We rent welding equipment to fabrication shops, which take it for weeks or months at a time. We want a six-axis welding robot arm, carrying its own wire feeder, spool and torch, that survives customers who did not buy it.

1. **Load and reach.** 6 kg on the tool flange, with its centre of mass up to 50 mm beyond the face and 50 mm off the axis. 1.4 m from the main vertical axis to the wrist centre.
2. **Motion.** Swing of at least ±150°. The three main axes reach 150°/s or more. Repeatability ±0.1 mm.
3. **Welding.** MIG/MAG, 300 A at 60 % duty. 1.2 mm wire on 15 kg spools, 270 mm across, 100 mm wide, for a 50 mm hub. Welding current must not reach the arm.
4. **Fit.** Foot for four M16 bolts on a 300 mm square. Tool flange to ISO 9409-1-40-4-M6. Our cabinets bring two size 16B plugs and one 35–50 welding plug.
5. **Moving.** At most 250 kg with full spool and floor plate, lifted from one crane hook.
6. **Abuse.** A customer may drive any main axis into its end stop at full speed with full load. That may cost us buffers, but no casting or gear unit. Grinding dust and spatter stay out of the joints.
7. **Service.** Any cable can be changed without unbolting a joint. No plug fits a socket of another voltage. Zero is reset with hand tools. Positions are kept for 12 months unplugged.
8. **Volume and cost.** 300 a year, at a works cost under €9,000 without cabinet and welding source.
9. **Maker.** A machine shop with a foundry nearby. It cuts no gears, and no single tool may cost more than €8,000.

The designer's answer:

## What 6 kg does to each joint

The load's centre can lie 165 mm beyond the wrist centre and 50 mm aside, so its lever is 172 mm. I estimate 20 kg for the upper arm, 14 for the elbow, 8 for the feeder, 8 for the forearm and 3 for the wrist.

About J3 the masses add up to 9.2 kg·m forward and 6.9 kg·m upward, or 11.5 together. That gives:

- J3: 9.81 × 11.5 = 113 N m
- J2, arm outstretched: 9.81 × (20 × 0.31 + 39 × 0.62 + 11.5) = 411 N m
- J5: 6 × 9.81 × 0.172 = 10 N m, and about 12 with the wrist's own weight

| Axis | Holding, N m | Motor × ratio, N m | Reducer, N m | Joint rating, N m | Speed, and motor rpm |
|---|---|---|---|---|---|
| J1 | none, only acceleration | 6.4 × 121 = 774 | 600 | 600 | 170°/s, 3,430 |
| J2 | 411 | 774 | 600 | 600 | 170°/s, 3,430 |
| J3 | 113 | 2.4 × 121 = 290 | 245 | 230 | 200°/s, 4,030 |
| J4 | 12 | 0.64 × 1.5 × 50 = 48 | 39 | 33 | 450°/s, 5,630 |
| J5 | 12 | 0.32 × 80 = 26 | 24 | 18 | 320°/s, 4,270 |
| J6 | 3 | 0.32 × 50 = 16 | 11 | 7 | 520°/s, 4,330 |

The motors are rated at 3,000 rpm and allow 6,000, so these are speeds for swings between welds.

## Where the weight and the hose go

Reach is 170 + 620 + √(160² + 595²) = 1,406 mm: shoulder offset, upper arm, then elbow rise and forearm. The upper arm hangs on one side of the shoulder, and the elbow brings the forearm back to the middle plane.

| Choice | Taken | Alternative | Why it loses |
|---|---|---|---|
| J2 drive | 600 N m reducer, no balancer | 245 N m reducer with spring balancer | The spring must carry 411 − 245 = 166 N m, and is one more part to inspect after each hire |
| Spool | on the turret | on the elbow | 17 kg there adds 17 × 9.81 × 0.62 = 103 N m to J2, and leaves 86 N m for acceleration instead of 189 |
| Main gears | cycloidal | planetary with 3′ of play | 3′ at 1,406 mm is 1.2 mm, against ±0.1 mm asked |
| Torch hose | outside the forearm | through a hollow wrist | The hose is 43 mm over its ribs and J4's bore is 26 mm; a wider gear unit costs more, and a burnt hose is slower to change |
| J6 drive | motor in the wrist | shafts and bevel gears from the elbow | The shop cuts no gears; the motor's 0.65 kg costs J2 only 8 N m |

J1 and J2 use the same type of motor and reducer, and J5 and J6 the same type of motor, which serves the cost aim. The bearings in the reducers carry the links. A second bearing supports the wrist on the side away from J5's reducer.

## Castings without expensive tools

A die for a piece as large as the upper arm would break the €8,000 limit. Sand patterns suit 300 a year. They ask for 1.25° of draft, cores that can be held, and raised pads where a cutter must work.

| Pieces | Material | Process |
|---|---|---|
| Base, turret | ductile iron | sand cast, milled |
| Upper arm, elbow housing, forearm tube, wrist fork, wrist body | A356, heat-treated to T6 before cutting | sand cast with cores, milled or turned |
| Domes, hood, side covers | A356 | sand cast, rims and screw seats milled |
| Flat covers | 5052 sheet | laser |
| Floor plate, connector plate, harness shelf, spool bracket, motor plates, riser | S235 | laser, the riser's tube sawn; some bent or welded |
| Cable saddles | DC01 | laser, bent |
| Stops, trunnion, tool flange, clamp rings | C45 | milled, turned or laser-cut |
| Forearm hub, J6 adapter, pulleys, torch mount | 6061-T6 | turned or milled |
| Insulating flange | phenolic laminate | turned |
| Liner, feeder pad, cable guides | acetal | laser or turned |
| Battery cover | PC-ABS | injection moulded, one cavity |
| Gaskets | NBR sheet | laser |

Iron is cheap mass low down. In the upper arm it would turn 20 kg into about 53, and add 100 N m to J2.

The upper arm's narrowest hollow section is 132 mm wide. Counting only its two side walls of 10 × 32 mm, J2's full peak of 1,500 N m gives 1.5 × 10⁶ × 66 / (2.4 × 10⁶) ≈ 41 MPa in bending, where sand-cast A356-T6 yields at about 165. Twist, fatigue and the crash load are still to be worked out. Steel rings 8 mm thick spread the carrier screws' heads over the aluminium.

## Stops for a full-speed crash

With the arm outstretched, J1 and J2 each bring roughly 330 J to their stops, and J3 about 77 J.

- **J1:** a lug on the turret meets a steel dog, which slides on an M16 rod between two polyurethane springs 50 mm long.
- **J2:** one steel post with a 100 mm buffer meets the shank both ways.
- **J3:** a striker meets one of two bonded pads.

All the buffers can be reached from outside.

## Current, cables and plugs

300 A at 60 % duty is 232 A effective, or 4.6 A/mm² in a 50 mm² cable. A 20 mm phenolic flange insulates the torch bracket. Its screws stand in bushes and its two dowels are blind. The torch has its own insulating sleeve, and the live wire drive stands on an acetal pad in its earthed case.

Round J1, the power, signal and welding cables share one spring guard, which rolls between the drum's floor and the turret. The arm harness runs outside, in two saddles. Its plugs are at most 18.5 mm across and pass the M32 gland holes one at a time; split glands then close round the sleeve. Encoder, feeder and motor plugs have different threads.

Two flat cables wind like a clock spring to take up J5's travel.

## Building it and keeping it running

1. Fit the J1 and J2 drives in the turret, lower it onto the base and bolt the carrier from below.
2. Bolt the base to the floor plate and fit the wired connector plate.
3. Hang the upper arm, then the elbow, which is finished on the bench.
4. Add the forearm tube, then the finished wrist.
5. Close the covers, then add feeder, torch and spool.

The J4 belt is checked through a window in the elbow. Each axis has a pair of notches, and stands at zero when a 4 mm blade drops into both. The backup cells sit outside the connector plate under their own cover. Each has its own diode, so one holds the count while the other is changed.

## Check against the brief

- **Load:** met in torque at every joint; J2 is the fullest of the main axes, at 411 of 600 N m, on estimated masses. The tilting ratings of the reducers' bearings are still to be confirmed.
- **Reach:** met, 1,406 mm for 1,400 asked.
- **Swing and speed:** met, ±165° and 170, 170 and 200°/s, against ±150° and 150°/s.
- **Repeatability:** to be tested. At full reach ±0.1 mm is only ±0.24′ at J1, so the reducers' lost motion must first be had from their maker.
- **Welding:** the spool fits, the sockets are rated 400 A and the torch 350 A. The torch's duty at 300 A, cable heating inside the guard and the insulation are to be tested.
- **Foot and cabinet plugs:** met, with four 18 mm holes on a 300 mm square, two 16B housings and one 35–50 socket.
- **Tool flange:** screws, recess and dowel hole meet the standard. The hole is reamed to 6 H7, at most 6.012 mm; 6.02 mm would give our own dowel play, but is over that limit. So the dowel in our insulating flange is an h8 pin, at most 6.000 mm, which slides in it. The rim misses the standard: it is 66 mm across, wider than the standard's, to take the reducer's screws. A narrower one needs a longer flange or another gear unit, so this is a question for you: do any of your tools centre on the rim or reach over it?
- **Mass:** to be weighed. 213 kg is an estimate for an arm of this class, and a rough sum of the parts comes nearer to 240. Over 250, the floor plate of about 35 kg must be lightened. Three M10 eye-bolt threads take a sling, at 170 kg a bolt up to 45° (DIN 580); its balance is to be tested.
- **Crash:** to be tested. The buffers are sized on estimates, and J4 to J6 have no hard stops, only the controller's limits. Before release the buffers' forces at 330 and 77 J must be worked out, and from them the stress in the castings and the torque on the reducers, whose peaks are 1,500 N m at J1 and J2 and 600 at J3.
- **Dust and spatter:** gaskets and lip seals are fitted; to be tested.
- **Cable change:** missed for the three cables round J1, because the turret must be lifted. Before release the drum needs a bolted, sealed hatch that gives access to the spring guard and both its clips; its size has to be found by trial, and the drum's strength near the J1 stop worked out again. The model still lacks this hatch. The arm harness and flat wrist cables meet it. The leads through J4 are still to be tried.
- **Plugs by voltage:** met inside the arm, by size. The two 16B housings are alike and rely on differently keyed inserts, to be tested with the cabinet's plugs.
- **Zeroing:** met, by hand with the 4 mm blade.
- **Storage:** met on paper, 2 × 8.5 Ah / 1 mA = 17,000 h, or 23 months.
- **Cost:** not costed; the parts list must be priced for 300 a year. Shared drives, sand patterns and laser-cut sheet serve it.
- **Tool limit:** not costed. Patterns and one small mould serve it, but each needs a quote to hold against €8,000.

The outside hose has a price: with it fitted, J5 must stay above −105° and J6 well short of a full turn. The controller stops J5 at −105°. J6 still needs its limit, and so does J4, which winds the hose round the forearm; the model still lets them turn ±360° and ±170°. These two limits are to be found together, with the hose on, and set in the controller before release, so that no hirer's program can tear a hose carrying 300 A. The harness loop across J3 also bends tightly, at an estimated 70 mm radius, 3.5 times its own thickness, and needs a life test.

design.py (build123d, millimetres) builds the pieces and their assembly, and ends with product, the parts list, where each made piece names the folder of its shop programs. Its other words: bodies: what moves as one, the first standing still; joins: how the copies of a body hold; joints: a tree, each at 0 in the pose drawn; couples: gears, screws, belts and cables; cables: drawn only; order: each copy with the way it comes from, and how far; show: about six seconds of the product at work; stands: false if it is held, hung or bolted down; mounted: what a wall, door or bench holds; yearly: how many are made in a year; spec: the ratings, loads, sizes and flows of such a product; drives: what moves each axis; tools: tool points with their payload. Part 1 of 7:

FILE: design.py
"""Six-axis MIG/MAG welding arm: 6 kg payload, 1.4 m reach, with wire feeder, spool and torch."""

from functools import cache
from math import acos, atan2, cos, degrees, dist, pi, radians, sin, tan
from typing import NamedTuple

from build123d import *


X, Y, Z = Vector(1, 0, 0), Vector(0, 1, 0), Vector(0, 0, 1)
CUT = Mode.SUBTRACT
FOOTED = (Align.CENTER, Align.CENTER, Align.MIN)
DRAFT = 1.25  # degrees, on sand-cast faces
SLOPE = tan(radians(DRAFT))
BLEND = 4  # inside corners of castings
LEAD = 0.5  # lead-in of seats and spigots
FIT = 0.03  # slip fit in an H7 bore: taken off every spigot and shaft
SHEET_PLAY = 0.4  # of a fitting in a laser-cut hole
PRESS = 0.02  # taken off the holes of dowels, and added to the journal of a bearing
SLIP = 0.02  # added to the hole that a dowel slides into
DIAMOND_LAND, DIAMOND_ANGLE = 0.15, 60  # a diamond pin's two lands, as a share of its diameter, and the angle between its flats
DIAMOND_UNDER = 0.01  # taken off its head (g6)
DIAMOND_COLLAR, COLLAR_SEAT = (2.5, 1.9), (3, 2)  # its collar and the counterbore that traps it: added to the diameter, height
GASKET_T, GASKET_GAP = 1, 0.8  # a cover's flat gasket: free, and squeezed
NOTCH_W = 4

# Metric screws: pitch, clearance hole, counterbore
PITCH = {3: 0.5, 4: 0.7, 5: 0.8, 6: 1, 8: 1.25, 10: 1.5, 12: 1.75, 16: 2}
GLAND_PITCH = 1.5
CLEAR = {3: 3.4, 4: 4.5, 5: 5.5, 6: 6.6, 8: 9, 10: 11, 12: 13, 16: 18}
COUNTERBORE = {3: 6.5, 4: 8, 5: 9.5, 6: 11, 8: 15, 10: 18}
SOCKET_HEAD = {3: (5.5, 2.5), 4: (7, 3), 5: (8.5, 4), 6: (10, 5), 8: (13, 6), 10: (16, 8), 12: (18, 10), 16: (24, 14)}  # ISO 4762: head, key
BUTTON_HEAD = {3: (5.7, 1.65, 2), 4: (7.6, 2.2, 2.5), 5: (9.5, 2.75, 3)}  # ISO 7380: head, height, key


def polar(r, angle, centre=(0, 0)):
    return (centre[0] + r * cos(radians(angle)), centre[1] + r * sin(radians(angle)))


def circle_of(count, pcd, start=None):
    """Places on a bolt circle; they straddle the x axis unless the first one's angle is given."""
    return [polar(pcd / 2, (180 / count if start is None else start) + 360 * k / count) for k in range(count)]


def corners(width, height, x=0, y=0):
    return [(x + i * width / 2, y + j * height / 2) for i, j in ((1, 1), (-1, 1), (-1, -1), (1, -1))]


def level(z):
    return Plane.XY.offset(z)


def near(y, x=0, z=0):
    """A plane that faces -y; its coordinates are x and z."""
    return Plane((x, y, z), X, -Y)


def flip(plane):
    return Plane(plane.origin, plane.x_dir, -plane.z_dir)


class Holes(NamedTuple):
    """Like holes that enter at a plane and run against its normal."""

    name: str
    plane: Plane
    at: list
    d: float
    depth: float
    kind: str = "drill"  # or "tap", "ream"
    through: bool = True
    head: tuple = ()  # counterbore: diameter, depth
    fine: float = 0  # pitch, if not coarse

    @property
    def pitch(self):
        return self.fine or PITCH[self.d]

    @property
    def drilled(self):
        return self.depth if self.through else self.depth + (3 * self.pitch if self.kind == "tap" else 1.5)


def clearance(name, plane, at, m, depth, sunk=0):
    return Holes(name, plane, at, CLEAR[m], depth, head=(COUNTERBORE[m], sunk) if sunk else ())


def tapped(name, plane, at, m, depth, through=False, fine=0):
    return Holes(name, plane, at, m, depth, "tap", through, fine=fine)


def reamed(name, plane, at, d, depth, through=False):
    return Holes(name, plane, at, d, depth, "ream", through)


def pinned(name, plane, at, dowel):
    """Holes that take half the length of a dowel, pressed in."""
    return reamed(name, plane, at, dowel[0] - PRESS, dowel[1] / 2)


def collar_seat(holes):
    """The second hole of a pair, counterbored for the collar of its diamond pin."""
    return holes._replace(at=holes.at[1:], head=(round(holes.d) + COLLAR_SEAT[0], COLLAR_SEAT[1]))


class Seat(NamedTuple):
    """A stepped bore that enters at a plane: (diameter, depth) of each step, the widest first."""

    name: str
    plane: Plane
    steps: list


class Groove(NamedTuple):
    """An O-ring's groove in a plane face: the ring's bore and cord, and the groove's section."""

    name: str
    plane: Plane
    bore: float
    cord: float
    outer_d: float
    width: float
    depth: float


class Notch(NamedTuple):
    """A mastering notch, cut along a plane's x. Each axis has a pair, and stands at zero when a 4 mm blade drops into both."""

    name: str
    plane: Plane
    span: tuple  # the centres of its round ends
    depth: float


def rim_notch(name, face, toward, r, depth, lip=0):
    """A notch in the rim of a round face, on the side toward a direction; the face runs on for lip beyond r."""
    return Notch(name, Plane(face.origin, toward, face.z_dir), (r - 1.5, r + lip + 3), depth)


def motor_seal(name, plane, motor):
    """The O-ring round a motor's pilot, which its flange squeezes by 23 %."""
    return Groove(name, plane, motor.pilot[0], 1.5, motor.pilot[0] + 4.2, 2.1, 1.15)


def carrier_seal(name, plane):
    """The O-ring inside a carrier's screws, which the carrier squeezes by 22 %."""
    return Groove(name, plane, 44, 2, 49, 3, 1.55)


# ---------------------------------------------------------------- axes and pose
FLOOR_T = 20
SHOULDER_X, SHOULDER_H = -170, 495  # J2 from J1, and above the mounting face
UPPER_ARM, ELBOW_RISE, FOREARM, WRIST = 620, 160, 595, 115
DRUM_H, TURRET_GAP = 247, 2
BASE_TURN, ARM_LEAN, FOREARM_LIFT, WRIST_DROP = 12, 2, 4.5, 76.5
SHOULDER_Z = SHOULDER_H - DRUM_H - TURRET_GAP

BASE = Pos(0, 0, FLOOR_T) * Rot(0, 0, BASE_TURN)
TURRET = Pos(0, 0, FLOOR_T + DRUM_H + TURRET_GAP)
ARM = TURRET * Pos(SHOULDER_X, 0, SHOULDER_Z) * Rot(0, ARM_LEAN, 0)
ELBOW = ARM * Pos(0, 0, UPPER_ARM) * Rot(0, FOREARM_LIFT, 0)
FORE = ELBOW * Pos(0, 0, ELBOW_RISE)
FORK = FORE * Pos(-FOREARM, 0, 0)
HAND = FORK * Rot(0, 90 - WRIST_DROP, 0)
TOOL = HAND * Pos(0, 0, -WRIST)


# ---------------------------------------------------------------- bought drives
class Reducer(NamedTuple):
    """Heights run from the output face toward the motor."""

    out_d: float
    out_bolts: tuple  # count, thread, bolt circle, depth
    nose: tuple  # diameter, from
    flange: tuple  # diameter, from, to
    bolts: tuple  # count, thread, bolt circle
    spigot: tuple  # diameter, to
    seal: tuple  # diameter, width
    bearing_w: float
    out_end: float
    input_d: float
    centre_d: float
    dowel: tuple  # diameter, length
    dowel_angles: tuple = (0,)
    input_seal: tuple = ()  # diameter, width
    race: tuple = ()  # diameter, from: a main bearing that is wider than its seal
    first_bolt: float = None  # angle

    @property
    def out_at(self):
        return circle_of(self.out_bolts[0], self.out_bolts[2])

    @property
    def case_at(self):
        return circle_of(self.bolts[0], self.bolts[2], self.first_bolt)

    @property
    def dowel_at(self):
        return [polar(self.out_bolts[2] / 2, angle) for angle in self.dowel_angles]


class Motor(NamedTuple):
    """Heights run from the flange face toward the encoder."""

    size: float
    flange: tuple  # across the corners, thickness
    pilot: tuple  # diameter, height
    bolts: tuple  # count, thread, bolt circle
    shaft: tuple  # diameter, length, end thread
    ends: tuple  # of stator, brake, encoder
    plug: tuple  # width, height
    key: tuple = ()  # width, height, length; a flat if there is none

    @property
    def at(self):
        return circle_of(self.bolts[0], self.bolts[2], 45)


LARGE = Reducer(135, (9, 10, 104, 18), (160, 8), (190, 18, 38), (12, 8, 175), (160, 68), (150, 8), 14, 66, 34, 35, (8, 20), (80, -80))
SMALL = Reducer(94, (9, 8, 70, 17), (112, 8), (133, 14, 32), (12, 5, 123), (113, 58), (105, 7), 11, 56, 28, 29, (6, 16), (80, -80))
WAVE4 = Reducer(75, (8, 5, 56, 8), (94, 4), (110, 10, 26), (12, 4, 102), (85, 40), (90, 6), 12, 29, 34, 35, (5, 12), (0,), (44, 5), (96, 12))
WAVE5 = Reducer(56, (6, 4, 34, 8), (70, 5), (84, 24, 29), (8, 3, 77), (70, 30), (64, 4), 8, 23, 8, 0, (4, 10), (0,), (16, 4), first_bolt=0)
WAVE6 = Reducer(58, (8, 4, 50, 6), (84, 4), (84, 4, 17), (12, 4, 75), (48, 26.5), (66, 4), 6, 15, 18, 8, (4, 10), (180,), (26, 4))
CYCLOIDAL = (LARGE, SMALL)
WAVE_WEB = 12  # from the output face to the flexspline's floor
M130 = Motor(130, (166, 12), (110, 5), (4, 8, 145), (22, 55, 6), (105, 140, 172), (28, 22), (6, 6, 32))
M80 = Motor(80, (104, 8), (70, 3), (4, 5, 90), (19, 35, 5), (80, 112, 135), (18, 12), (6, 6, 22))
M60 = Motor(60, (80, 7), (50, 3), (4, 4, 70), (14, 30, 5), (58, 88, 108), (16, 9))
M40 = Motor(40, (54, 5), (30, 2.5), (2, 4, 46), (8, 25, 3), (52, 78, 96), (14, 7))
LARGE_MOTOR_Z, SMALL_MOTOR_Z, J6_MOTOR_Z = 88, 76, 40
CHAMBER = 2  # grease room behind a cycloidal reducer
PILOT = 5  # depth of a carrier in its link
PILOT_PLAY = 0.12  # of a carrier's milled pilot: it only leads the reducer in, and a dowel and a diamond pin locate it
MILLED_PLAY = 0.04  # added to a seat in aluminium that is too wide for the boring head
CLAMP_RING_T, CLAMP_RING_W = 8, 22  # steel rings, which spread the carrier screws' heads over the aluminium
GEAR_END, GEAR_GAP = 12, 8  # input gear: past the shaft's tip, and off the motor's face
FLAT = 0.5
BELT_PITCH, BELT_W, BELT_BACK, BELT_LINE = 5, 9, 1.7, 0.57  # HTD 5M
GROOVE_W, GROOVE_DEPTH, TEETH_W, RIM_T, RIM_OVER = 3.2, 2.1, 10.5, 1.5, 2.5


class Pulley(NamedTuple):
    teeth: int
    bore: float
    hub: tuple  # diameter, length

    @property
    def d(self):
        return self.teeth * BELT_PITCH / pi - 2 * BELT_LINE

    @property
    def set_screw(self):
        return tapped("set screw", Plane((self.hub[0] / 2, 0, -self.hub[1] / 2), Y, X), [(0, 0)], 4, self.hub[0] / 2 - self.bore / 4, True)


J4_PINION, J4_WHEEL = Pulley(20, 14, (26, 7)), Pulley(30, WAVE4.input_d, (46, 7))
J5_PINION, J5_WHEEL = Pulley(20, 8, (20, 7)), Pulley(20, WAVE5.input_d, (20, 6.5))
J4_CENTRES, J5_CENTRES = 49.4, 137.5  # belts 225-5M and 375-5M

# Cables, with their plugs and clips
HARNESS_D, WELD_CABLE_D, POWER_D, SIGNAL_D = 20, 13, 18, 12  # arm harness, welding cable of 50 mm2, and the two harnesses in the base
LOOP_D = 35  # a steel spring guard holds those three together round J1
PLUGS = {12: (14, 26, 8), 15: (18, 28, 9), 16: (18.5, 28, 9), 17: (20, 34, 9)}  # keyed plugs by thread: diameter, length, thread length
# Encoders (5 V), the feeder (24 V) and the motors (220 V) each have their own sizes, so that none goes into another's socket
PLUG_THREADS = {"Lead plug": 12, "Harness plug": 12, "Feeder plug": 16, "Motor plug": 15, "Power plug": 17}
PLUG_PITCH, PLUG_KEY = 1, (2, 4)
CLIP_W, CLIP_T, CLIP_LEG, CLIP_BAND = 12, 1, 7.5, 1.5  # P-clips: the leg runs from the screw to the cable's side; the band is lined
LOOP_CLIP_W = 15
TERMINAL_T, TERMINAL_L = 1, 15  # earth lugs
WELD_LUG_T, WELD_LUG_OFFSET, WELD_LUG_L = 3, 17, 26  # angled tube lugs for 50 mm2
NIPPLE_THREAD, NIPPLE_LIFT = 8, 1.5  # a grease nipple seals in its taper thread

# ---------------------------------------------------------------- base
FLOOR_W, FLOOR_HOLES = 470, 430
FOOT_W, FOOT_T, FOOT_R, FOOT_RELIEF, ANCHORS = 400, 20, 55, 4, 300
DRUM_R, DRUM_WALL = 170.5, 8.5
PEDESTAL_R, PEDESTAL_WALL, PEDESTAL_DECK = 82, 10, 22
PEDESTAL_SEAT_R, WELL_FLOOR = 98, 25  # the pedestal stands on the floor plate, and a thick floor ties it to the foot
LINER_T, LINER_R = 2, (94, 157)  # the harness rolls on a plastic ring
BOX_X, BOX_W, BOX_Z0, BOX_Z1, BOX_WALL, BOX_FRAME = 224, 256, 130, 242, 8, 14
BOX_MOUTH = (216, 96)
J1_LIMITS, J2_LIMITS, J3_LIMITS, OVERRUN = (-165, 165), (-90, 155), (-70, 200), 3  # the buffers are met so far past the limits
LUG_W, LUG_H, LUG_X = 28, 22, -188  # on the turret's rim
RIM_SEAL_D, RIM_SEAL_DEPTH = 330, 5  # a lip seal closes the gap under the turret
MARK_W, MARK_H, MARK_T = 34, 13, 1.5
BASE_MARK_ANGLE, BASE_MARK_Z = 180, 237  # its line meets that of the turret's plate at J1 = 0, as the notches do
J1_OUT = level(DRUM_H + TURRET_GAP - LARGE.flange[2]).rotated((0, 0, 120))  # turns the dowels out of the grease way
PEDESTAL_UNDER = flip(J1_OUT.offset(-PEDESTAL_DECK))
BOX_FACE = Plane((BOX_X, 0, (BOX_Z0 + BOX_Z1) / 2), Y, X)
SPOT = 2  # depth of a spot face

ANCHOR_HOLES = Holes("anchor", level(FOOT_T), corners(ANCHORS, ANCHORS), CLEAR[16], FOOT_T, head=(32, SPOT))
FOOT_DOWEL = (12, 60)
FOOT_DOWELS = reamed("foot dowel", level(FOOT_T), [(-168, -118), (168, 118)], FOOT_DOWEL[0] + FIT, FOOT_T, True)
J1_SEAT = Seat("J1 carrier pilot", J1_OUT.offset(PILOT), [(LARGE.out_d + PILOT_PLAY, PILOT)])
J1_CARRIER = clearance("J1 carrier", PEDESTAL_UNDER, LARGE.out_at, 10, PEDESTAL_DECK, SPOT)
J1_DOWEL = pinned("J1 dowel", J1_OUT, LARGE.dowel_at, LARGE.dowel)
FOOT_COLLAR = collar_seat(FOOT_DOWELS._replace(plane=flip(level(0)), at=[(x, -y) for x, y in FOOT_DOWELS.at]))
J1_CARRIER_SEAL = carrier_seal("J1 carrier seal", J1_OUT)
# Spent grease leaves J1 sideways through the pedestal's deck, and by a hose to a plug on the drum, under the connector box
J1_DRAIN = tapped("J1 grease outlet", Plane((PEDESTAL_R, 0, J1_OUT.origin.Z - PEDESTAL_DECK / 2), Y, X), [(0, 0)], 8, 14)
J1_GREASE_WAY = Holes("J1 grease way", J1_DRAIN.plane, [(0, 0)], 6, PEDESTAL_R - 4, through=False)
J1_SUMP = Holes("J1 grease sump", J1_OUT, [(0, 0)], 16, PEDESTAL_DECK / 2 + 2, through=False)
J1_OUTLET_Z, UNION_SIZE = 90, (14, 17, 10, 8)  # thread, across flats, thread length, head
J1_OUTLET = tapped("J1 outlet union", Plane((DRUM_R + 4, 0, J1_OUTLET_Z), Y, X), [(0, 0)], UNION_SIZE[0], DRUM_WALL + 3, True, GLAND_PITCH)
RIM_SEAL_SEAT = Seat("rim seal seat", level(DRUM_H), [(RIM_SEAL_D, RIM_SEAL_DEPTH)])
BASE_NOTCH = rim_notch("J1 notch", level(DRUM_H), Y, DRUM_R, 6)
BASE_MARK_FACE = Plane(Rot(0, 0, BASE_MARK_ANGLE) * Pos(DRUM_R - 0.8, 0, BASE_MARK_Z) * Rot(0, -DRAFT, 0) * Plane.YZ.location)
BASE_MARK_SCREWS = tapped("zero mark", BASE_MARK_FACE, [(11, 0), (-11, 0)], 3, DRUM_WALL, True)
BASE_EARTH = tapped("earth", Plane((PEDESTAL_R + 6, 20, 160), -Z, X), [(0, 0)], 5, 8)
BOX_SCREWS = tapped("connector plate", BOX_FACE, corners(236, 92), 5, 10)

# The guard lies in one lane, between a clip on the liner and one under the turret's deck. Its spring bears on both, the drum's wall
# guides it, and where it passes over the connector box's cables a shelf carries it
LOOP_R, LOOP_LOW_CLIP, LOOP_TOP_CLIP, LOOP_BEND = 138, -62, -55, -153  # the lane; angles of the clips, and of the bend's start at J1 = 0
LOOP_SCREW_R = LOOP_R - CLIP_LEG - LOOP_D / 2
WELL_CLIP_SCREW = tapped("harness clip", level(WELL_FLOOR), [polar(LOOP_SCREW_R, LOOP_LOW_CLIP)], 6, 12)
LINER_SCREWS = tapped("liner", level(WELL_FLOOR), circle_of(3, 2 * LOOP_SCREW_R, LOOP_LOW_CLIP)[1:], 5, 10)
ROOF_PAD_Z, ROOF_PAD_X, ROOF_PAD_W, ROOF_UNDER, ROOF_UNDER_W = 244, 177, 184, 226, 144  # the box's roof is thick under the J1 stop
SHELF_T, SHELF_R, SHELF_SPAN, SHELF_TONGUE = 4, (108, 158), 52, (193, 76)  # degrees each way; the tongue's end and width
SHELF_HOLES = clearance("shelf", level(ROOF_PAD_Z), [(184, y) for y in (28, -28)], 5, ROOF_PAD_Z - ROOF_UNDER)
SHELF_TAPS = tapped("shelf", level(SHELF_T), SHELF_HOLES.at, 5, SHELF_T, True)

# J1 stop: the lug meets a steel dog, which slides on an M16 screw between two polyurethane springs
J1_SPRING, J1_SPRING_PRELOAD = (40, 17, 50), 1  # diameter, bore, free length
DOG_W, DOG_H, DOG_NOSE, DOG_TAPER, DOG_PLAY = 48, 42, 35, (16, 1.5), 0.2  # the nose's reach from the screw; its flanks lean as the lug does
YOKE_X, YOKE_W, YOKE_H, YOKE_FLOOR, YOKE_CHEEK = 211, 40, 54, 13, 17
YOKE_GAP, STOP_ROD_Z = DOG_W + 2 * (J1_SPRING[2] - J1_SPRING_PRELOAD), YOKE_FLOOR + DOG_PLAY + DOG_H / 2
YOKE_L = YOKE_GAP + 2 * YOKE_CHEEK
YOKE_HOLES = clearance("J1 stop", level(YOKE_FLOOR), [(-10, y) for y in (-61, -43, 43, 61)], 8, YOKE_FLOOR, 8.2)
YOKE_ROD_HOLE = Holes("stop rod", flip(near(YOKE_L / 2, 0, STOP_ROD_Z)), [(0, 0)], 16.25, YOKE_CHEEK)
YOKE_ROD_TAP = tapped("stop rod", near(-YOKE_L / 2, 0, STOP_ROD_Z), [(0, 0)], 16, YOKE_CHEEK, True)
DOG_HOLE = Holes("stop rod", near(-DOG_W / 2), [(0, 0)], 16.5, DOG_W)
YOKE_SCREWS = tapped("J1 stop", level(ROOF_PAD_Z), [(YOKE_X + x, y) for x, y in YOKE_HOLES.at], 8, SHELF_HOLES.depth, True)

# Connector plate, with two size 16B bulkhead housings whose single levers point away from each other
PANEL_T, PANEL_W, PANEL_H = 5, 252, 108
PANEL = BOX_FACE.offset(GASKET_GAP)
SOCKETS, SOCKET_CUT, SOCKET_FLANGE, SOCKET_HOLES = [(-52, 30), (-52, -30)], (86, 35), (113, 43, 5), (103, 32)
WELD_SOCKET, WELD_HOLE, WELD_KEY = (28, -22), 30, (2.5, 5)  # socket 35-50; its key takes the twist of the plug
BOARD_AT, BOARD_SIZE, BOARD_HOLES, BOARD_T, STANDOFF_L = (26, 22), (42, 36), (34, 28), 1.6, 10
BOARD_PLUG_X, BOARD_PLUG_Y = 14, 5
# The cells lie on the plate's outer face, away from the welding current, and are changed under a cover of their own
HOLDER_AT, HOLDER_SIZE, CELL = (82, 0), (56, 58, 18), (26, 50)
CELL_COVER, CELL_COVER_WALL, CELL_COVER_R, CELL_COVER_DRAFT = (64, 86, 34), 3, 6, 1
CELL_COVER_EAR = (16, 107, CELL_COVER_WALL)  # width, span, thickness
GROMMET_HOLE, GROMMET_RIM, GROMMET_BORE, GROMMET_AT = 7, (10, 1.5), 4.2, (60, 34.5)
SOCKET_SCREWS = tapped("connector", level(PANEL_T), [p for s in SOCKETS for p in corners(*SOCKET_HOLES, *s)], 4, PANEL_T, True)
HOLDER_SCREWS = tapped(
    "battery holder", level(PANEL_T), [(HOLDER_AT[0], HOLDER_SIZE[1] / 2 * s + 5 * s) for s in (1, -1)], 3, PANEL_T, True
)
EARTH_SCREW = tapped("earth", level(PANEL_T), [(-12, 0)], 5, PANEL_T, True)
CELL_COVER_HOLES = clearance("battery cover", level(CELL_COVER_EAR[2]), [(0, y) for y in (48, -48)], 4, CELL_COVER_EAR[2])
CELL_COVER_SCREWS = tapped("battery cover", level(PANEL_T), [(HOLDER_AT[0], y) for _, y in CELL_COVER_HOLES.at], 4, PANEL_T, True)
STANDOFF_HOLES = Holes("standoff", level(PANEL_T), corners(*BOARD_HOLES, *BOARD_AT), 4.2, PANEL_T)

# ---------------------------------------------------------------- turret
DISC_T, DECK_T, J1_BOSS_R = 42, 12, 100
J1_PAD = (142, 130)
BARREL_R, BARREL_WALL, BARREL_FAR, BARREL_NEAR = 107, 9, 78, -126
LOBE_ANGLE, LOBE_REACH, LOBE_R, LOBE_BLEND, LOBE_FROM = -64, 111, 52, 40, -20
LOBE_GAP = (-19, -34)  # degrees
NECK_NEAR, NECK_FAR, NECK_WALL = -84, 77, 8
NECK_FLARE = [(151, DISC_T), (166, 103), (228, 166)]  # radius about J1, height
TOWER_FRONT, TOWER_REAR, TOWER_R, TOWER_CORNER = -67, 150, 20, 17
TOWER_RIM, TOWER_TILT = 226, 17  # the rim's height over J1, and its fall toward the rear
TOWER_LEDGE_Z = 232  # only above this are the opening's front corners round, to carry the hood's gasket
POST_X, POST_Y, POST_D, POST_H = -14, -138, 23, 144
MARK_Z = 33
HARNESS_X, HARNESS_Y, HARNESS_HOLE = 118, -8, (32, 68)
BLOCK_X, BLOCK_SIZE, BLOCK_HEAD, BLOCK_FOOT = 116, (46, 80, 12), (46, 84), 5  # the plug block's sole, and its head: length, height
BLOCK_PITCH = 21  # of its sockets
# One post stops the upper arm both ways: its buffer meets the flat of the shank's flank
J2_STOP_R, J2_STOP_ANGLE = 173, sum(J2_LIMITS) / 2 - 90
STOP_D, STOP_SLEEVE, STOP_L, STOP_BUFFER_D = 80, 40, 62, 100  # flange, post, its height over the turret, and buffer
STOP_BOSS_X = (-36, 13)  # from the post's axis: the boss inside the wall runs from deck to barrel, clear of the J1 motor
STOP_FLANGE_T, STOP_SPIGOT, STOP_WALL, STOP_SCREW_AT = 16, (30, 6), 16, circle_of(6, 58)
PAD_Y, PAD_SIZE, PAD_AT = -86, (70, 52), (102, 71)
J2_FACE_Y = 85
J1_DRIVE = level(-LARGE.flange[2])
J2_DRIVE = Plane((SHOULDER_X, J2_FACE_Y, SHOULDER_Z), (cos(radians(LOBE_ANGLE)), 0, sin(radians(LOBE_ANGLE))), -Y)
SHOULDER_RIM = near(BARREL_NEAR, SHOULDER_X, SHOULDER_Z)
TOWER_TOP = Plane(Pos(0, 0, TOWER_RIM) * Rot(0, TOWER_TILT, 0))
TURRET_FAR = flip(near(BARREL_FAR))
MARK_FACE = Plane((-DRUM_R - 1, 0, MARK_Z), -Y, -X)
GLAND_PAD, GLAND_AT = (44, 48), (HARNESS_X, 82)  # x, z
DECK_GLAND_AT = (80, 112)  # the welding cable runs unbroken from the base to the feeder, outside the motors' room
J2_STOP_AT = polar(J2_STOP_R, J2_STOP_ANGLE, (SHOULDER_X, SHOULDER_Z))

DOME_SKIRT, DOME_H, DOME_FACET, DOME_WALL, DOME_NOTCH, DOME_SEAT = 40, 77, 37, 4.5, 22, 8
DOME_AT = [polar(95, a) for a in (0, 70, 180, 250)]
HOOD_FRONT, HOOD_REAR, HOOD_H, HOOD_WALL, HOOD_EDGE, HOOD_SEAT = -65, 155, 56, 4.5, 10, 7
HOOD_Y, HOOD_W = (NECK_NEAR + NECK_FAR) / 2, NECK_FAR - NECK_NEAR
HOOD_FRONT_R = 13
HOOD_STRIP = (HOOD_W - 22, 10)  # a sponge wedge between the hood's front and the barrel: length, height
HOOD_AT = [(x, HOOD_Y + s * (HOOD_W / 2 - inset)) for x, inset in ((84, 9), (140, 22)) for s in (1, -1)] + [(-39, NECK_NEAR + 9)]


def reducer_seat(name, drive, gear, motor, motor_z, mouth, play=0):
    """The bore for a cycloidal reducer, which enters at height mouth, with the motor's pilot behind it."""
    steps = [(gear.flange[0] + 2, gear.flange[2]), (gear.spigot[0] + play, gear.spigot[1] + CHAMBER), (motor.pilot[0], motor_z)]
    return Seat(name, flip(drive.offset(mouth)), [(d, z - mouth) for d, z in steps if z > mouth])


def case_holes(name, drive, gear, depth):
    return tapped(name, flip(drive.offset(gear.flange[2])), gear.case_at, gear.bolts[1], depth)


def motor_holes(name, drive, motor, motor_z):
    """Blind, so that no grease gets past the motor's O-ring."""
    return tapped(name, drive.offset(motor_z), motor.at, motor.bolts[1], 10)


def grease_inlet(name, mouth, inward, depth):
    """The thread for a nipple on the outside, and the way from it into the reducer's grease room."""
    plane = Plane(mouth, z_dir=-inward)
    return [tapped(name, plane, [(0, 0)], 6, NIPPLE_THREAD + 1), Holes(f"{name} way", plane, [(0, 0)], 5, depth, through=False)]


def barrel_inlet(name, centre, angle, r, gear, motor, motor_z, drive):
    """An inlet that runs radially through a barrel, behind its reducer, to the motor's pilot bore."""
    x, z = polar(r, angle, centre)
    y = drive.offset((gear.spigot[1] + motor_z) / 2 - 1).origin.Y
    return grease_inlet(name, (x, y, z), (Vector(centre[0], y, centre[1]) - Vector(x, y, z)).normalized(), r - motor.pilot[0] / 2)


J1_CASE_SEAT = reducer_seat("J1 reducer seat", J1_DRIVE, LARGE, M130, LARGE_MOTOR_Z, LARGE.flange[2])
J2_CASE_SEAT = reducer_seat("J2 reducer seat", J2_DRIVE, LARGE, M130, LARGE_MOTOR_Z, J2_FACE_Y - BARREL_FAR)
J1_CASE, J2_CASE = case_holes("J1 case", J1_DRIVE, LARGE, 17), case_holes("J2 case", J2_DRIVE, LARGE, 17)
J1_MOTOR, J2_MOTOR = (motor_holes(n, d, M130, LARGE_MOTOR_Z) for n, d in (("J1 motor", J1_DRIVE), ("J2 motor", J2_DRIVE)))
J1_MOTOR_SEAL, J2_MOTOR_SEAL = (motor_seal(f"{h.name} seal", h.plane, M130) for h in (J1_MOTOR, J2_MOTOR))
GUSSET, GUSSET_W = 18, 22  # in the corner between the deck and the tower's far wall, for the J1 nipple
J1_INLET = grease_inlet("J1 grease inlet", (0, NECK_FAR + GUSSET / 2, DISC_T + GUSSET / 2), -(Y + Z).normalized(), 30)
J2_INLET = barrel_inlet("J2 grease inlet", (SHOULDER_X, SHOULDER_Z), 35, BARREL_R, LARGE, M130, LARGE_MOTOR_Z, J2_DRIVE)
SHOULDER_SCREWS = tapped("shoulder dome", SHOULDER_RIM, DOME_AT, 5, 12)
HOOD_SCREWS = tapped("motor hood", TOWER_TOP, HOOD_AT, 5, 12)
BRACKET_SCREWS = tapped("spool bracket", near(PAD_Y, *PAD_AT), [(-20, 13), (0, 5), (20, -13), (-20, -13)], 8, 12)
J2_STOP_FACE = flip(near(BARREL_FAR, *J2_STOP_AT))
J2_STOP_SEAT = Seat("J2 stop pilot", J2_STOP_FACE, [(STOP_SPIGOT[0], STOP_SPIGOT[1] + 1)])
J2_STOP = tapped("J2 stop", J2_STOP_FACE, STOP_SCREW_AT, 8, STOP_WALL, True)
STOP_HOLES = clearance("stop", level(STOP_FLANGE_T), STOP_SCREW_AT, 8, STOP_FLANGE_T, 8.5)
HARNESS_GLAND = tapped("harness gland", TURRET_FAR, [(GLAND_AT[0], -GLAND_AT[1])], 32, NECK_WALL + 1, True, GLAND_PITCH)
DECK_GLAND = Holes("welding cable gland", level(DISC_T), [DECK_GLAND_AT], 20, DECK_T, "tap", True, (30, SPOT), GLAND_PITCH)
BLOCK_SCREWS = tapped(
    "plug block", level(DISC_T), [(HARNESS_X - 12, HARNESS_Y + s * (BLOCK_SIZE[1] / 2 + 7)) for s in (1, -1)], 5, DECK_T, True
)
DECK_CLIP_SCREW = tapped("harness clip", flip(level(DISC_T - DECK_T)), [polar(LOOP_SCREW_R, -LOOP_TOP_CLIP)], 6, DECK_T, True)
# Three M10 eye bolts surround the centre of mass, for a sling with three legs; they come out once the robot stands
EYE_HOLE = tapped("lifting eye", level(POST_H), [(POST_X, POST_Y)], 10, 20)
BARREL_EYE = Holes("barrel eye", level(SHOULDER_Z + BARREL_R), [(SHOULDER_X, 8)], 10, 21, "tap", False, (26, 1.5))
DECK_EYE = Holes("deck eye", level(DISC_T), [(30, 135)], 10, 21, "tap", False, (26, SPOT))
TURRET_NOTCHES = [
    rim_notch("J1 notch", flip(level(0)), Y, DRUM_R, 6), rim_notch("J2 notch", J2_CASE_SEAT.plane, -X, BARREL_R - 1.5, 6)
]
MARK_SCREWS = tapped("zero mark", MARK_FACE, BASE_MARK_SCREWS.at, 3, 6)

# ---------------------------------------------------------------- upper arm
# Rows of the shank: height, half the inner face, half the width
SHANK = [(20, 66, 101), (92, 61, 91), (193, 57, 80), (296, 53, 73), (400, 51, 68), (484, 51, 66), (560, 53, 68), (600, 54, 71)]
SHANK_IN, ARM_PARTING, ARM_EDGE, ARM_OUT, ARM_WALL = 82, 106, 9, 147, 10
J3_FACE_Y = 75
HUBS = [(0, J2_FACE_Y, 107, 86, 24), (UPPER_ARM, J3_FACE_Y, 77, 58, 22)]  # height, carrier's y, radius, pocket radius, web
ARM_CELLS, ARM_RIB, ARM_WINDOW = (118, 258, 396, 532), 10, (62, 84)
ARM_COVER, ARM_COVER_T, ARM_SCREW_SPAN = (104, 420), 2, 86
SADDLE_W, SADDLE_L, SADDLE_GAP, SADDLE_H, SADDLE_T, SADDLE_R = 20, 102, 30, 28, 2, 2
SADDLE_SQUEEZE, SADDLE_LIP = 3, 2  # of the rubber insert that grips the harness
# J3 stop: a steel striker on the elbow meets one of two buffer pads, which are screwed to a lug on the upper hub
J3_PAD_SIZE, J3_PAD_R, J3_PAD_Y = (36, 20, 24), 97, 77  # radial width, height and thickness, and the place of their middle
J3_PAD_PLATE, J3_PAD_SCREW_AT = (36, 5), [(x, 18) for x in (7, -7)]  # a pad is sold bonded to a steel plate: length, thickness
J3_STOP_ANGLE, J3_STOP_W = -22, 36  # the boss on the elbow's barrel
STRIKER_Y, STRIKER_T, STRIKER_SPAN = 60, 20, 8  # its seat, its thickness, and degrees each way
STRIKER_SHOULDER = (3, 5)  # locates the striker and passes under the pads: width, height
STRIKER_R = (J3_PAD_R - J3_PAD_SIZE[0] / 2, J3_PAD_R + J3_PAD_SIZE[0] / 2)
J3_PAD_ANGLES = {side: J3_STOP_ANGLE - limit + side * (OVERRUN + STRIKER_SPAN) for side, limit in zip((1, -1), J3_LIMITS)}
J3_LUG_FLANKS = [
    Plane(
        Pos(0, J3_PAD_Y, UPPER_ARM) * Rot(0, -angle, 0) * Pos(J3_PAD_R, 0, side * (J3_PAD_SIZE[2] + J3_PAD_PLATE[1]))
        * Rot(0, 90 + 90 * side, 0) * Rot(DRAFT, 0, 0)
    )
    for side, angle in J3_PAD_ANGLES.items()
]
J3_PAD_SCREWS = [tapped("J3 stop pad", flank, J3_PAD_SCREW_AT, 5, 11) for flank in J3_LUG_FLANKS]
J2_OUT = Plane((0, J2_FACE_Y, 0), Z, -Y)
J3_OUT = Plane((0, J3_FACE_Y, UPPER_ARM), -Z, -Y)
ARM_MID = (ARM_CELLS[0] + ARM_CELLS[-1]) / 2
ARM_BACK = Plane((0, ARM_OUT, ARM_MID), -X, Y)
ARM_SCREW_ROWS = [ARM_CELLS[0] + 12 - ARM_MID, ARM_CELLS[1] - ARM_MID, ARM_CELLS[2] - ARM_MID, ARM_CELLS[3] - 12 - ARM_MID]

J2_SEAT = Seat("J2 carrier pilot", J2_OUT.offset(PILOT), [(LARGE.out_d + PILOT_PLAY, PILOT)])
J3_SEAT = Seat("J3 carrier pilot", J3_OUT.offset(PILOT), [(SMALL.out_d + PILOT_PLAY, PILOT)])
J2_POCKET, J3_POCKET = (flip(out.offset(-hub[4])) for out, hub in zip((J2_OUT, J3_OUT), HUBS))
RING_SEAT_W = CLAMP_RING_W + 2  # the spot face for a clamp ring
J2_CARRIER = clearance("J2 carrier", J2_POCKET.offset(-SPOT), LARGE.out_at, 10, HUBS[0][4] - SPOT)
J3_CARRIER = clearance("J3 carrier", J3_POCKET.offset(-SPOT), SMALL.out_at, 8, HUBS[1][4] - SPOT)
J2_DOWEL = reamed("J2 dowel", J2_OUT, LARGE.dowel_at, LARGE.dowel[0] - PRESS, J2_CARRIER.depth, True)
J3_DOWEL = reamed("J3 dowel", J3_OUT, SMALL.dowel_at, SMALL.dowel[0] - PRESS, J3_CARRIER.depth, True)
J2_CARRIER_SEAL, J3_CARRIER_SEAL = carrier_seal("J2 carrier seal", J2_OUT), carrier_seal("J3 carrier seal", J3_OUT)
ARM_SUMP = (24, 6)  # where spent grease gathers at each outlet: diameter, depth
J2_DRAIN = tapped("J2 grease outlet", J2_POCKET, [(0, 0)], 8, HUBS[0][4] - ARM_SUMP[1], True)
J3_DRAIN = tapped("J3 grease outlet", J3_POCKET, [(0, 0)], 8, HUBS[1][4] - ARM_SUMP[1], True)
ARM_SCREWS = tapped("arm cover", ARM_BACK, [(s * ARM_SCREW_SPAN / 2, v) for v in ARM_SCREW_ROWS for s in (1, -1)], 5, 10)
ARM_EARTH = tapped("earth", Plane((ARM_COVER[0] / 2 + 7, ARM_OUT, 190), -Z, Y), [(0, 0)], 5, 8)
ARM_CLIP_SCREWS = tapped("cable clip", ARM_BACK, [(72, 70 - ARM_MID), (ARM_SCREW_SPAN / 2, 430 - ARM_MID)], 5, 10)
ARM_NOTCHES = [
    rim_notch(f"{seat.name[:2]} notch", seat.plane, side, hub[2] - 0.7, 6) for seat, side, hub in zip((J2_SEAT, J3_SEAT), (-X, X), HUBS)
]
J3_MARK, J3_MARK_R = (16, 6, 0.3), 76  # an index strip on each side of the J3 seam, at the front

# ---------------------------------------------------------------- elbow
KNUCKLE_R, KNUCKLE_WALL, KNUCKLE_FAR, KNUCKLE_NEAR = 77, 9.5, 68, -128
CASE_W, CASE_EDGE, CASE_FRONT, CASE_REAR, CASE_WALL, CASE_NOSE = 130, 17, -96, 114, 7, 32
CASE_MOUTH, CASE_MOUTH_EDGE, CASE_BULKHEAD = 108, 20, -66
CHIN_Y, CHIN, CHIN_MOUTH = -4, (92, 95), (74, 82)  # the way in for the J4 motor: width, depth below the axis
WEB_NEAR, WEB_FAR, WEB_EDGE = -58, 48, 16
WEB_OUTLINE = [(-72, 0), (-88, 100), (102, 100), (102, 70), (72, 10)]  # x, z
WEB_POCKET = [(20, 84), (90, 84), (90, 66), (76, 38), (68, 38), (50, 60)]
RISER_Z, RISER_FEET, RISER_SHIFT, RISER_BOSS = 72, (116, 48), 4, 18
INDEX_SIZE = (26, 16, 70)  # the J4 zero mark: length, width, height over the axis
# The upper arm sweeps past the whole far side but its upper front, so the cables cross there and a duct leads the harness in
DUCT_X, DUCT_AT, DUCT_FAR, DUCT_WALL, DUCT_NOTCH, DUCT_BOSS = -64, (44, 75), 61, 6, 47, 42
DUCT_OUTLINE = [(DUCT_X, 40), (DUCT_X, 118), (42, 118), (42, 108), (-4, 69)]  # x, z
DUCT_ROOM = [(DUCT_X + 12, 58), (DUCT_X + 12, 120), (34, 120), (34, 110), (-28, 58)]  # x, z
RIB_FAR, CLIP_Y = 51, 45  # the riser's ribs run on to carry the welding cable's clips
BELT_WINDOW, BELT_COVER, BELT_COVER_T = (60, 56), (84, 80), 2  # in the far wall: the J4 belt is put on and tried through it
BELT_PAD = flip(near(CASE_W / 2 + 1, -26, ELBOW_RISE))
J4_FACE_X, RING_D = -100, 124
J3_DRIVE = Plane((0, J3_FACE_Y, 0), Z, -Y)
J4_DRIVE = Plane((J4_FACE_X, 0, ELBOW_RISE), Z, X)
KNUCKLE_RIM = near(KNUCKLE_NEAR)
CASE_BACK = Plane((CASE_REAR, 0, ELBOW_RISE), Y, X)
CAP_SKIRT, CAP_H, CAP_SHOULDER_R, CAP_FACE_R, CAP_WALL, CAP_NOTCH, CAP_SEAT = 27, 38, 71.5, 62, 4, 16, 7
CAP_AT = circle_of(4, 134, 0)
BACK_T, BACK_W, BACK_EDGE = 3, 126, 16
BACK_GLANDS = {"signal": (0, 42), "gas": (-40, 8)}
# The arm harness ends in a block that hangs under the roof, its sockets toward the rear opening; y and z about the J4 axis
ELBOW_BLOCK_X, ELBOW_BLOCK_LOW, ROOF = (16, 46), 14, CASE_W / 2 - CASE_WALL
ELBOW_BLOCK_OUTLINE = [(-50, ELBOW_BLOCK_LOW), (56, ELBOW_BLOCK_LOW), (56, 44), (42, ROOF), (-36, ROOF), (-50, 44)]
ELBOW_SOCKETS = [(name, y, z) for y in (-36, -16, 16, 36) for name, z in (("Motor plug", 24), ("Lead plug", 41))]  # J3 to J6

J3_CASE_SEAT = reducer_seat("J3 reducer seat", J3_DRIVE, SMALL, M80, SMALL_MOTOR_Z, J3_FACE_Y - KNUCKLE_FAR, MILLED_PLAY)
J3_CASE = case_holes("J3 case", J3_DRIVE, SMALL, 14)
J3_MOTOR = motor_holes("J3 motor", J3_DRIVE, M80, SMALL_MOTOR_Z)
J3_MOTOR_SEAL = motor_seal("J3 motor seal", J3_MOTOR.plane, M80)
J3_INLET = barrel_inlet("J3 grease inlet", (0, 0), 0, KNUCKLE_R, SMALL, M80, SMALL_MOTOR_Z, J3_DRIVE)
STRIKER_SEAT = Plane(Rot(0, -J3_STOP_ANGLE, 0) * flip(near(STRIKER_Y)).location)
STRIKER_RELIEF = STRIKER_SEAT.offset(STRIKER_SHOULDER[1])
STRIKER_HOLES = clearance("J3 striker", level(STRIKER_T), [(J3_PAD_R + x, 0) for x in (-8.5, 8.5)], 8, STRIKER_T, 8.5)
STRIKER_SCREWS = tapped("J3 striker", STRIKER_SEAT, STRIKER_HOLES.at, 8, 21)
J4_MOUTH = CASE_FRONT - J4_FACE_X
J4_CASE_SEAT = Seat(
    "J4 reducer seat", flip(J4_DRIVE.offset(J4_MOUTH)),
    [(WAVE4.flange[0] + 2, WAVE4.flange[2] - J4_MOUTH), (WAVE4.spigot[0], CASE_BULKHEAD - CASE_FRONT)]
)
J4_CASE = case_holes("J4 case", J4_DRIVE, WAVE4, CASE_BULKHEAD - J4_FACE_X - WAVE4.flange[2])._replace(through=True)
KNUCKLE_SCREWS = tapped("elbow dome", KNUCKLE_RIM, CAP_AT, 4, 11)
BACK_SCREWS = tapped("elbow cover", CASE_BACK, corners(100, 100) + [(CHIN_Y + s * 30, 6.5 - CHIN[1]) for s in (1, -1)], 4, 9)
RISER_SCREWS = tapped("riser", level(ELBOW_RISE + RISER_Z), corners(*RISER_FEET, RISER_SHIFT), 6, 13)
DUCT_FACE = Plane((DUCT_X, *DUCT_AT), Y, -X)
DUCT_GLAND = Holes("harness gland", DUCT_FACE, [(0, 0)], 32, DUCT_ROOM[0][0] - DUCT_X, "tap", True, (DUCT_BOSS + 1, SPOT), GLAND_PITCH)
CLIP_SCREWS = tapped("cable clip", RISER_SCREWS.plane, [(x, CLIP_Y) for x, y in RISER_SCREWS.at if y > 0], 5, 10)
BELT_COVER_SCREWS = tapped("belt cover", BELT_PAD, corners(BELT_COVER[0] - 12, BELT_COVER[1] - 12), 4, CASE_WALL + 1, True)
ROOF_HOLES = clearance(
    "plug block", level(ELBOW_RISE + CASE_W / 2 + 1), [(sum(ELBOW_BLOCK_X) / 2, y) for y in (-24, 24)], 4, CASE_WALL + 1, SPOT
)
ELBOW_NOTCHES = [
    rim_notch("J3 notch", J3_CASE_SEAT.plane, X, KNUCKLE_R - 1.5, 6),
    rim_notch("J4 notch", J4_CASE_SEAT.plane, Z, RING_D / 2, 4, INDEX_SIZE[2] - RING_D / 2)
]
BACK_GLAND_HOLES = Holes("gland", level(BACK_T), list(BACK_GLANDS.values()), 12.3, BACK_T)

# J4 belt drive
J4_SPACER_L, J4_SPACER_AT, MOTOR_PLATE_T, SLOT_TRAVEL, J4_TRAVEL = 32, [polar(32, a) for a in (0, 90, -90)], 4, 3, 5
J4_PLATE = J4_DRIVE.offset(WAVE4.spigot[1] + J4_SPACER_L)
J4_MOTOR_FACE = Plane(J4_PLATE.offset(MOTOR_PLATE_T).origin - Z * J4_CENTRES, -Y, X)
J4_BELT_Z, J4_INPUT_END, J4_BORE = 56, 62, 26
GUARD_D, GUARD_BORE, GUARD_SEAT, GUARD_COLLAR, GUARD_END = 24, 21, 25, (42, 3), 82

# ---------------------------------------------------------------- forearm
HUB_T, HUB_RECESS, SPIGOT_D, SPIGOT_L, HUB_WEB = 20, 3, 70, 4, 14
TUBE_L, TUBE_D, TUBE_WALL, TUBE_LIP_D = 265, (92, 88), 7, 60
TUBE_FLANGES = [(RING_D, 14, 108, 5, 49), (110, 12, 100, 4, 46)]  # diameter, thickness, bolt circle, thread, radius of the land
TUBE_REAR = Plane((J4_FACE_X - HUB_T, 0, 0), Z, -X)
TUBE_DOWEL = (4, 12)
HUB_SCREWS = clearance("J4 output", flip(level(-HUB_T - SPIGOT_L)), WAVE4.out_at, 5, HUB_T + SPIGOT_L, HUB_T + SPIGOT_L - HUB_WEB)
GUARD_TAPS = tapped("cable guard", HUB_SCREWS.plane, circle_of(2, 33, 0), 3, 7)
GUARD_HOLES = clearance("cable guard", HUB_SCREWS.plane.offset(GUARD_COLLAR[1]), GUARD_TAPS.at, 3, GUARD_COLLAR[1])
HUB_TAPS = tapped("forearm tube", flip(level(-HUB_T)), circle_of(12, TUBE_FLANGES[0][2]), 5, 13)
HUB_DOWEL = pinned("tube dowel", flip(level(-HUB_T)), [(TUBE_FLANGES[0][2] / 2, 0)], TUBE_DOWEL)
J4_DOWEL = pinned("J4 dowel", level(0), WAVE4.dowel_at, WAVE4.dowel)
HUB_NOTCH = rim_notch("J4 notch", level(HUB_RECESS), X, RING_D / 2, 6)
TUBE_ENDS = [flip(level(0)), level(TUBE_L)]
TUBE_HOLES = [clearance("flange", end, circle_of(12, pcd), m, t) for end, (d, t, pcd, m, land) in zip(TUBE_ENDS, TUBE_FLANGES)]
TUBE_DOWELS = [reamed("dowel", end, [(f[2] / 2, 0)], TUBE_DOWEL[0] + 0.05, f[1], True) for end, f in zip(TUBE_ENDS, TUBE_FLANGES)]

FORK_END = FOREARM + J4_FACE_X - HUB_T - TUBE_L
FORK_W, FORK_H, EAR_R, EAR_BLEND, FORK_SIDE_END = 124, 94, 55, 25, 187
FORK_GAP, FORK_THROAT, FORK_CONE = 92, 84, (140, 190)
FORK_ROOM = (94, 190, 72, 78)  # from x, to x, width, height
CHANNEL_Y, CHANNEL_H, LEDGE_Y, LEDGE_L = 52, 50, 45, 90
NEAR_WINDOW, FAR_WINDOW = (58, 46), (76, 46)
FORK_FACE = Plane((FORK_END, 0, 0), Z, X)
FORK_SIDES = [near(-FORK_W / 2), flip(near(FORK_W / 2))]
J5_DRIVE = near(-CHANNEL_Y + WAVE5.flange[1])
J5_MOTOR_FACE = flip(near(-LEDGE_Y, J5_CENTRES))
J5_BELT_Y, J5_INPUT_END, J5_PLATE, J5_PLATE_SLOTS = -64.5, 49, (84, 46), (68, 30)
COVER_T, COVER_WALL, COVER_AT = 4, 3.2, [(-47, 0), (90, 38), (90, -38), (179, 38), (179, -38)]
COVER_STEPS = [(COVER_T, 11, 40, 29, FORK_SIDE_END - 2, 2), (11, 19, 32.5, 22, 174, 34)]  # from, to, round end, half width, rear end, ramp
COVER_LEAN, COVER_ROUND = 3, 2.5
EAR_SEATS = [
    Seat("ear", side, [(WAVE5.flange[0] + 2, FORK_W / 2 - CHANNEL_Y), (WAVE5.nose[0], (FORK_W - FORK_GAP) / 2)]) for side in FORK_SIDES
]
EAR_SCREWS = [tapped("ear", side.offset(CHANNEL_Y - FORK_W / 2), WAVE5.case_at, 3, CHANNEL_Y - FORK_GAP / 2, True) for side in FORK_SIDES]
COVER_SCREWS = [tapped("side cover", side, COVER_AT, 4, 9) for side in FORK_SIDES]
LEDGE_SCREWS = tapped("motor plate", near(-LEDGE_Y, J5_CENTRES), corners(*J5_PLATE_SLOTS), 4, LEDGE_Y - FORK_ROOM[2] / 2, True)
FORK_SEAT = Seat("tube pilot", FORK_FACE, [(SPIGOT_D, SPIGOT_L + 1)])
FORK_TAPS = tapped("forearm tube", FORK_FACE, circle_of(12, TUBE_FLANGES[1][2]), 4, 10)
FORK_DOWEL = pinned("tube dowel", FORK_FACE, [(TUBE_FLANGES[1][2] / 2, 0)], TUBE_DOWEL)
FORK_NOTCH = rim_notch("J5 notch", FORK_SIDES[1], -X, EAR_R, (FORK_W - FORK_GAP) / 2 + 0.5)
LEAD_D = 5  # the wrist motors' leads
COUPLER_D, COUPLER_L = (14, 10), 30  # J6's power and encoder leads end in couplers of two sizes, under the far cover
LEAD_CLIP_SCREW = tapped("lead clip", flip(near(CHANNEL_Y)), [(72, -2)], 4, CHANNEL_Y - FORK_GAP / 2, True)

# ---------------------------------------------------------------- wrist
HAND_L, HAND_W, HAND_TOP, HAND_BOTTOM, HAND_EDGE, HAND_BULGE = 86, 88, 53, -77, 4, 46
HAND_ROOM, HAND_FLOOR, HAND_BORE = (68, -20, 33), -58, 58  # length, from y, to y
LID_T, LID_SIZE = 2, (80, 80)
BEARING, BEARING_FLOAT = (35, 47, 7), 0.5  # 6807; its outer ring floats, as the J5 reducer locates the wrist
BREAK_THROUGH = 1  # the bore behind the bearing runs on into the room's round corners
TRUNNION_T, TRUNNION_BORE, TRUNNION_SHOULDER = 4, 26, 39
HAND_SIDES = [near(-HAND_W / 2), flip(near(HAND_W / 2))]
J5_DEPTH = HAND_W / 2 + J5_DRIVE.origin.Y
J6_FLANGE_T = 10
J6_DRIVE = level(-WRIST + J6_FLANGE_T)
J5_SEAT = Seat("J5 output pilot", HAND_SIDES[0], [(WAVE5.nose[0] + 2, J5_DEPTH - 4), (WAVE5.out_d, J5_DEPTH)])
BEARING_SEAT = Seat(
    "bearing seat", HAND_SIDES[1],
    [(BEARING[1] + 0.01, BEARING[2] + BEARING_FLOAT), (BEARING[1] - 4, HAND_W / 2 - HAND_ROOM[2] + BREAK_THROUGH)]
)
J5_OUTPUT = clearance("J5 output", flip(near(HAND_ROOM[1])), WAVE5.out_at, 4, HAND_ROOM[1] - J5_DRIVE.origin.Y, 4)
J5_DOWEL = reamed("J5 dowel", J5_DRIVE, WAVE5.dowel_at, WAVE5.dowel[0] - PRESS, J5_OUTPUT.depth, True)
WRIST_NOTCH = Notch("J5 notch", Plane(HAND_SIDES[1].origin, -Z, Y), (EAR_R - 3, EAR_R + 10), 2)
# Two flat cables carry J6's power and encoder across J5, wound like a clock spring between a cassette on the trunnion and a drum that
# turns with the wrist. They make 2.1 to 2.8 turns over J5's travel, and flex at ten times their thickness or more
RIBBON_W, RIBBON_T, RIBBON_PLAY, RIBBON_ENTRY, RIBBON_WOUND = 8, 1.3, 0.5, -60, 810
CASSETTE_D, CASSETTE_WALL, CASSETTE_FLOOR, CASSETTE_SLOT = 64, 2, 4, 4
CASSETTE_LANE = (CASSETTE_D - CASSETTE_SLOT) / 2 - CASSETTE_WALL - 0.2
LEAD_DRUM_D, LEAD_DRUM_STEM, LEAD_DRUM_BORE, LEAD_DRUM_LID, LEAD_DRUM_SLOT = 26, 24, 18, 2, 6  # the slot's offset from the axis
CASSETTE_H = RIBBON_W + 2 * RIBBON_PLAY + LEAD_DRUM_LID
CASSETTE_HOLES = clearance("cassette", level(0), circle_of(2, 48, 0), 3, CASSETTE_FLOOR, 2)
CASSETTE_SCREWS = tapped("cassette", level(TRUNNION_T - CASSETTE_FLOOR), CASSETTE_HOLES.at, 3, CHANNEL_Y - FORK_GAP / 2, True)
LEAD_BUSH_T, LEAD_BUSH_END, LEAD_BUSH_SLITS = 3, 46, [(0, -3), (0, 3)]  # a rubber bush makes drum and cables fast to the wrist: y, and x, z
J6_SEAT = Seat("J6 adapter pilot", flip(level(HAND_BOTTOM)), [(HAND_BORE, HAND_FLOOR - HAND_BOTTOM)])
J6_CASE = tapped("J6 case", flip(level(HAND_BOTTOM)), WAVE6.case_at, 4, 13)
LID_SCREWS = tapped("wrist lid", level(HAND_TOP), corners(66, 66), 3, 7)
ADAPTER_T = HAND_BOTTOM - J6_DRIVE.origin.Z - WAVE6.flange[2]
ADAPTER_H = J6_MOTOR_Z - WAVE6.flange[2]
ADAPTER_HOLES = clearance("J6 case", level(ADAPTER_T), WAVE6.case_at, 4, ADAPTER_T)
J6_MOTOR_TURN = 45  # its plugs stand in a corner of the wrist's room
ADAPTER_TAPS = tapped("J6 motor", level(ADAPTER_H).rotated((0, 0, J6_MOTOR_TURN)), M40.at, 4, 9)
ADAPTER_NOTCH = rim_notch("J6 notch", flip(level(0)), Y, WAVE6.flange[0] / 2, ADAPTER_T + 0.5)
TRUNNION_HOLES = clearance("ear", level(TRUNNION_T), WAVE5.case_at, 3, TRUNNION_T)

# Tool flange: screws, dowel hole and recess to ISO 9409-1-40-4-M6; its rim is wider, to take the reducer's screws
TOOL_D, TOOL_PCD, TOOL_PILOT, TOOL_PILOT_L, TOOL_DOWEL, TOOL_RECESS = 66, 40, 25, 6, 6, 3
TOOL_SLIDER = TOOL_DOWEL - 0.01  # the insulating flange's dowel (h8), which slides in the tool flange's 6 H7 hole
TOOL_AT = circle_of(4, TOOL_PCD)
TOOL_TAPS = tapped("tool", flip(level(0)), TOOL_AT, 6, J6_FLANGE_T, True)
TOOL_PIN = reamed("tool dowel", flip(level(0)), [(TOOL_PCD / 2, 0)], TOOL_DOWEL, J6_FLANGE_T, True)
FLANGE_SCREWS = clearance("J6 output", flip(level(0)), WAVE6.out_at, 4, J6_FLANGE_T, 4.5)
J6_DOWEL = reamed("J6 dowel", flip(level(0)), WAVE6.dowel_at, WAVE6.dowel[0] - PRESS, J6_FLANGE_T, True)
FLANGE_NOTCH = rim_notch("J6 notch", level(J6_FLANGE_T + TOOL_RECESS), Y, TOOL_D / 2 + 1, 6)
J6_FILLER = tapped("J6 grease plug", flip(level(0)), [(0, 0)], WAVE6.centre_d, WAVE_WEB, True)  # in the reducer's output

# ---------------------------------------------------------------- welding set
SPACER_T, WASHER_T, RING_SPIGOT = 20, 10, 3
CRANK_W, CRANK_T, CRANK_END, CRANK_RISE, CRANK_LEG, CRANK_KNEE = 50, 19, 27, 6, (29, 45), 22
CRANK = TOOL * Pos(0, 0, -SPACER_T - WASHER_T)
TORCH_IN_CRANK, TORCH_LEAN = (-127, -100), 4
TORCH_PLANE = Plane(Pos(TORCH_IN_CRANK[0], 0, TORCH_IN_CRANK[1]) * Rot(0, -TORCH_LEAN, 0))
TORCH = CRANK * TORCH_PLANE.location
CLAMP_L, CLAMP_H, CLAMP_BORE, CLAMP_GAP, CLAMP_AT = 21, 34, 30, 0.5, corners(38, 20)
# The black spacer is the insulating flange: its screws stand in bushes, and neither of its dowels passes through it
TOOL_BUSH_HOLE, TOOL_BUSH_SEAT, TOOL_BUSH_L, SPACER_DOWEL_DEPTH = 8.2, (16, 11), 22, 8  # the seat: diameter, depth
CRANK_SCREWS = Holes("tool", flip(level(-CRANK_T)), TOOL_AT, TOOL_BUSH_HOLE, CRANK_T, head=TOOL_BUSH_SEAT)
CRANK_PILOT = Seat("disc pilot", level(0), [(TOOL_PILOT, RING_SPIGOT + 1)])
CRANK_PIN = reamed("bracket dowel", level(0), [(-TOOL_PCD / 2, 0)], TOOL_DOWEL - PRESS, CRANK_T, True)
CRADLE_AT = [(s * CLAMP_AT[0][0], 0) for s in (1, -1)]
CRANK_LEG_HOLES = clearance(
    "cradle", Plane(TORCH_PLANE.from_local_coords((CRANK_LEG[1], 0, 0)), Y, TORCH_PLANE.x_dir), CRADLE_AT, 5, CRANK_LEG[1] - CLAMP_L, 5.5
)
# Two dowels locate the cradle, and end in it. A peg on the torch's insulating sleeve clocks the torch, and a flat-point set screw takes up
# its play
TORCH_DOWEL, TORCH_DOWEL_AT, TORCH_DOWEL_TIP = (4, 20), [(0, 12), (0, -12)], 16.5
SLEEVE_BORE, SLEEVE_FLANGE, SLEEVE_PEG, CLOCKING_TIP = 24, 2, (6, 5), 13.7
CRANK_LEG_DOWELS = reamed("torch dowel", CRANK_LEG_HOLES.plane, TORCH_DOWEL_AT, TORCH_DOWEL[0] - PRESS, CRANK_LEG_HOLES.depth, True)
CAP_HOLES = clearance("clamp", Plane((-CLAMP_L, 0, 0), Y, -X), CLAMP_AT, 5, CLAMP_L - CLAMP_GAP, 5.5)
CAP_GRUB = Holes("clocking screw", near(-CRANK_W / 2, -8), [(0, 0)], 5, 17, "tap", True, (12, 4))
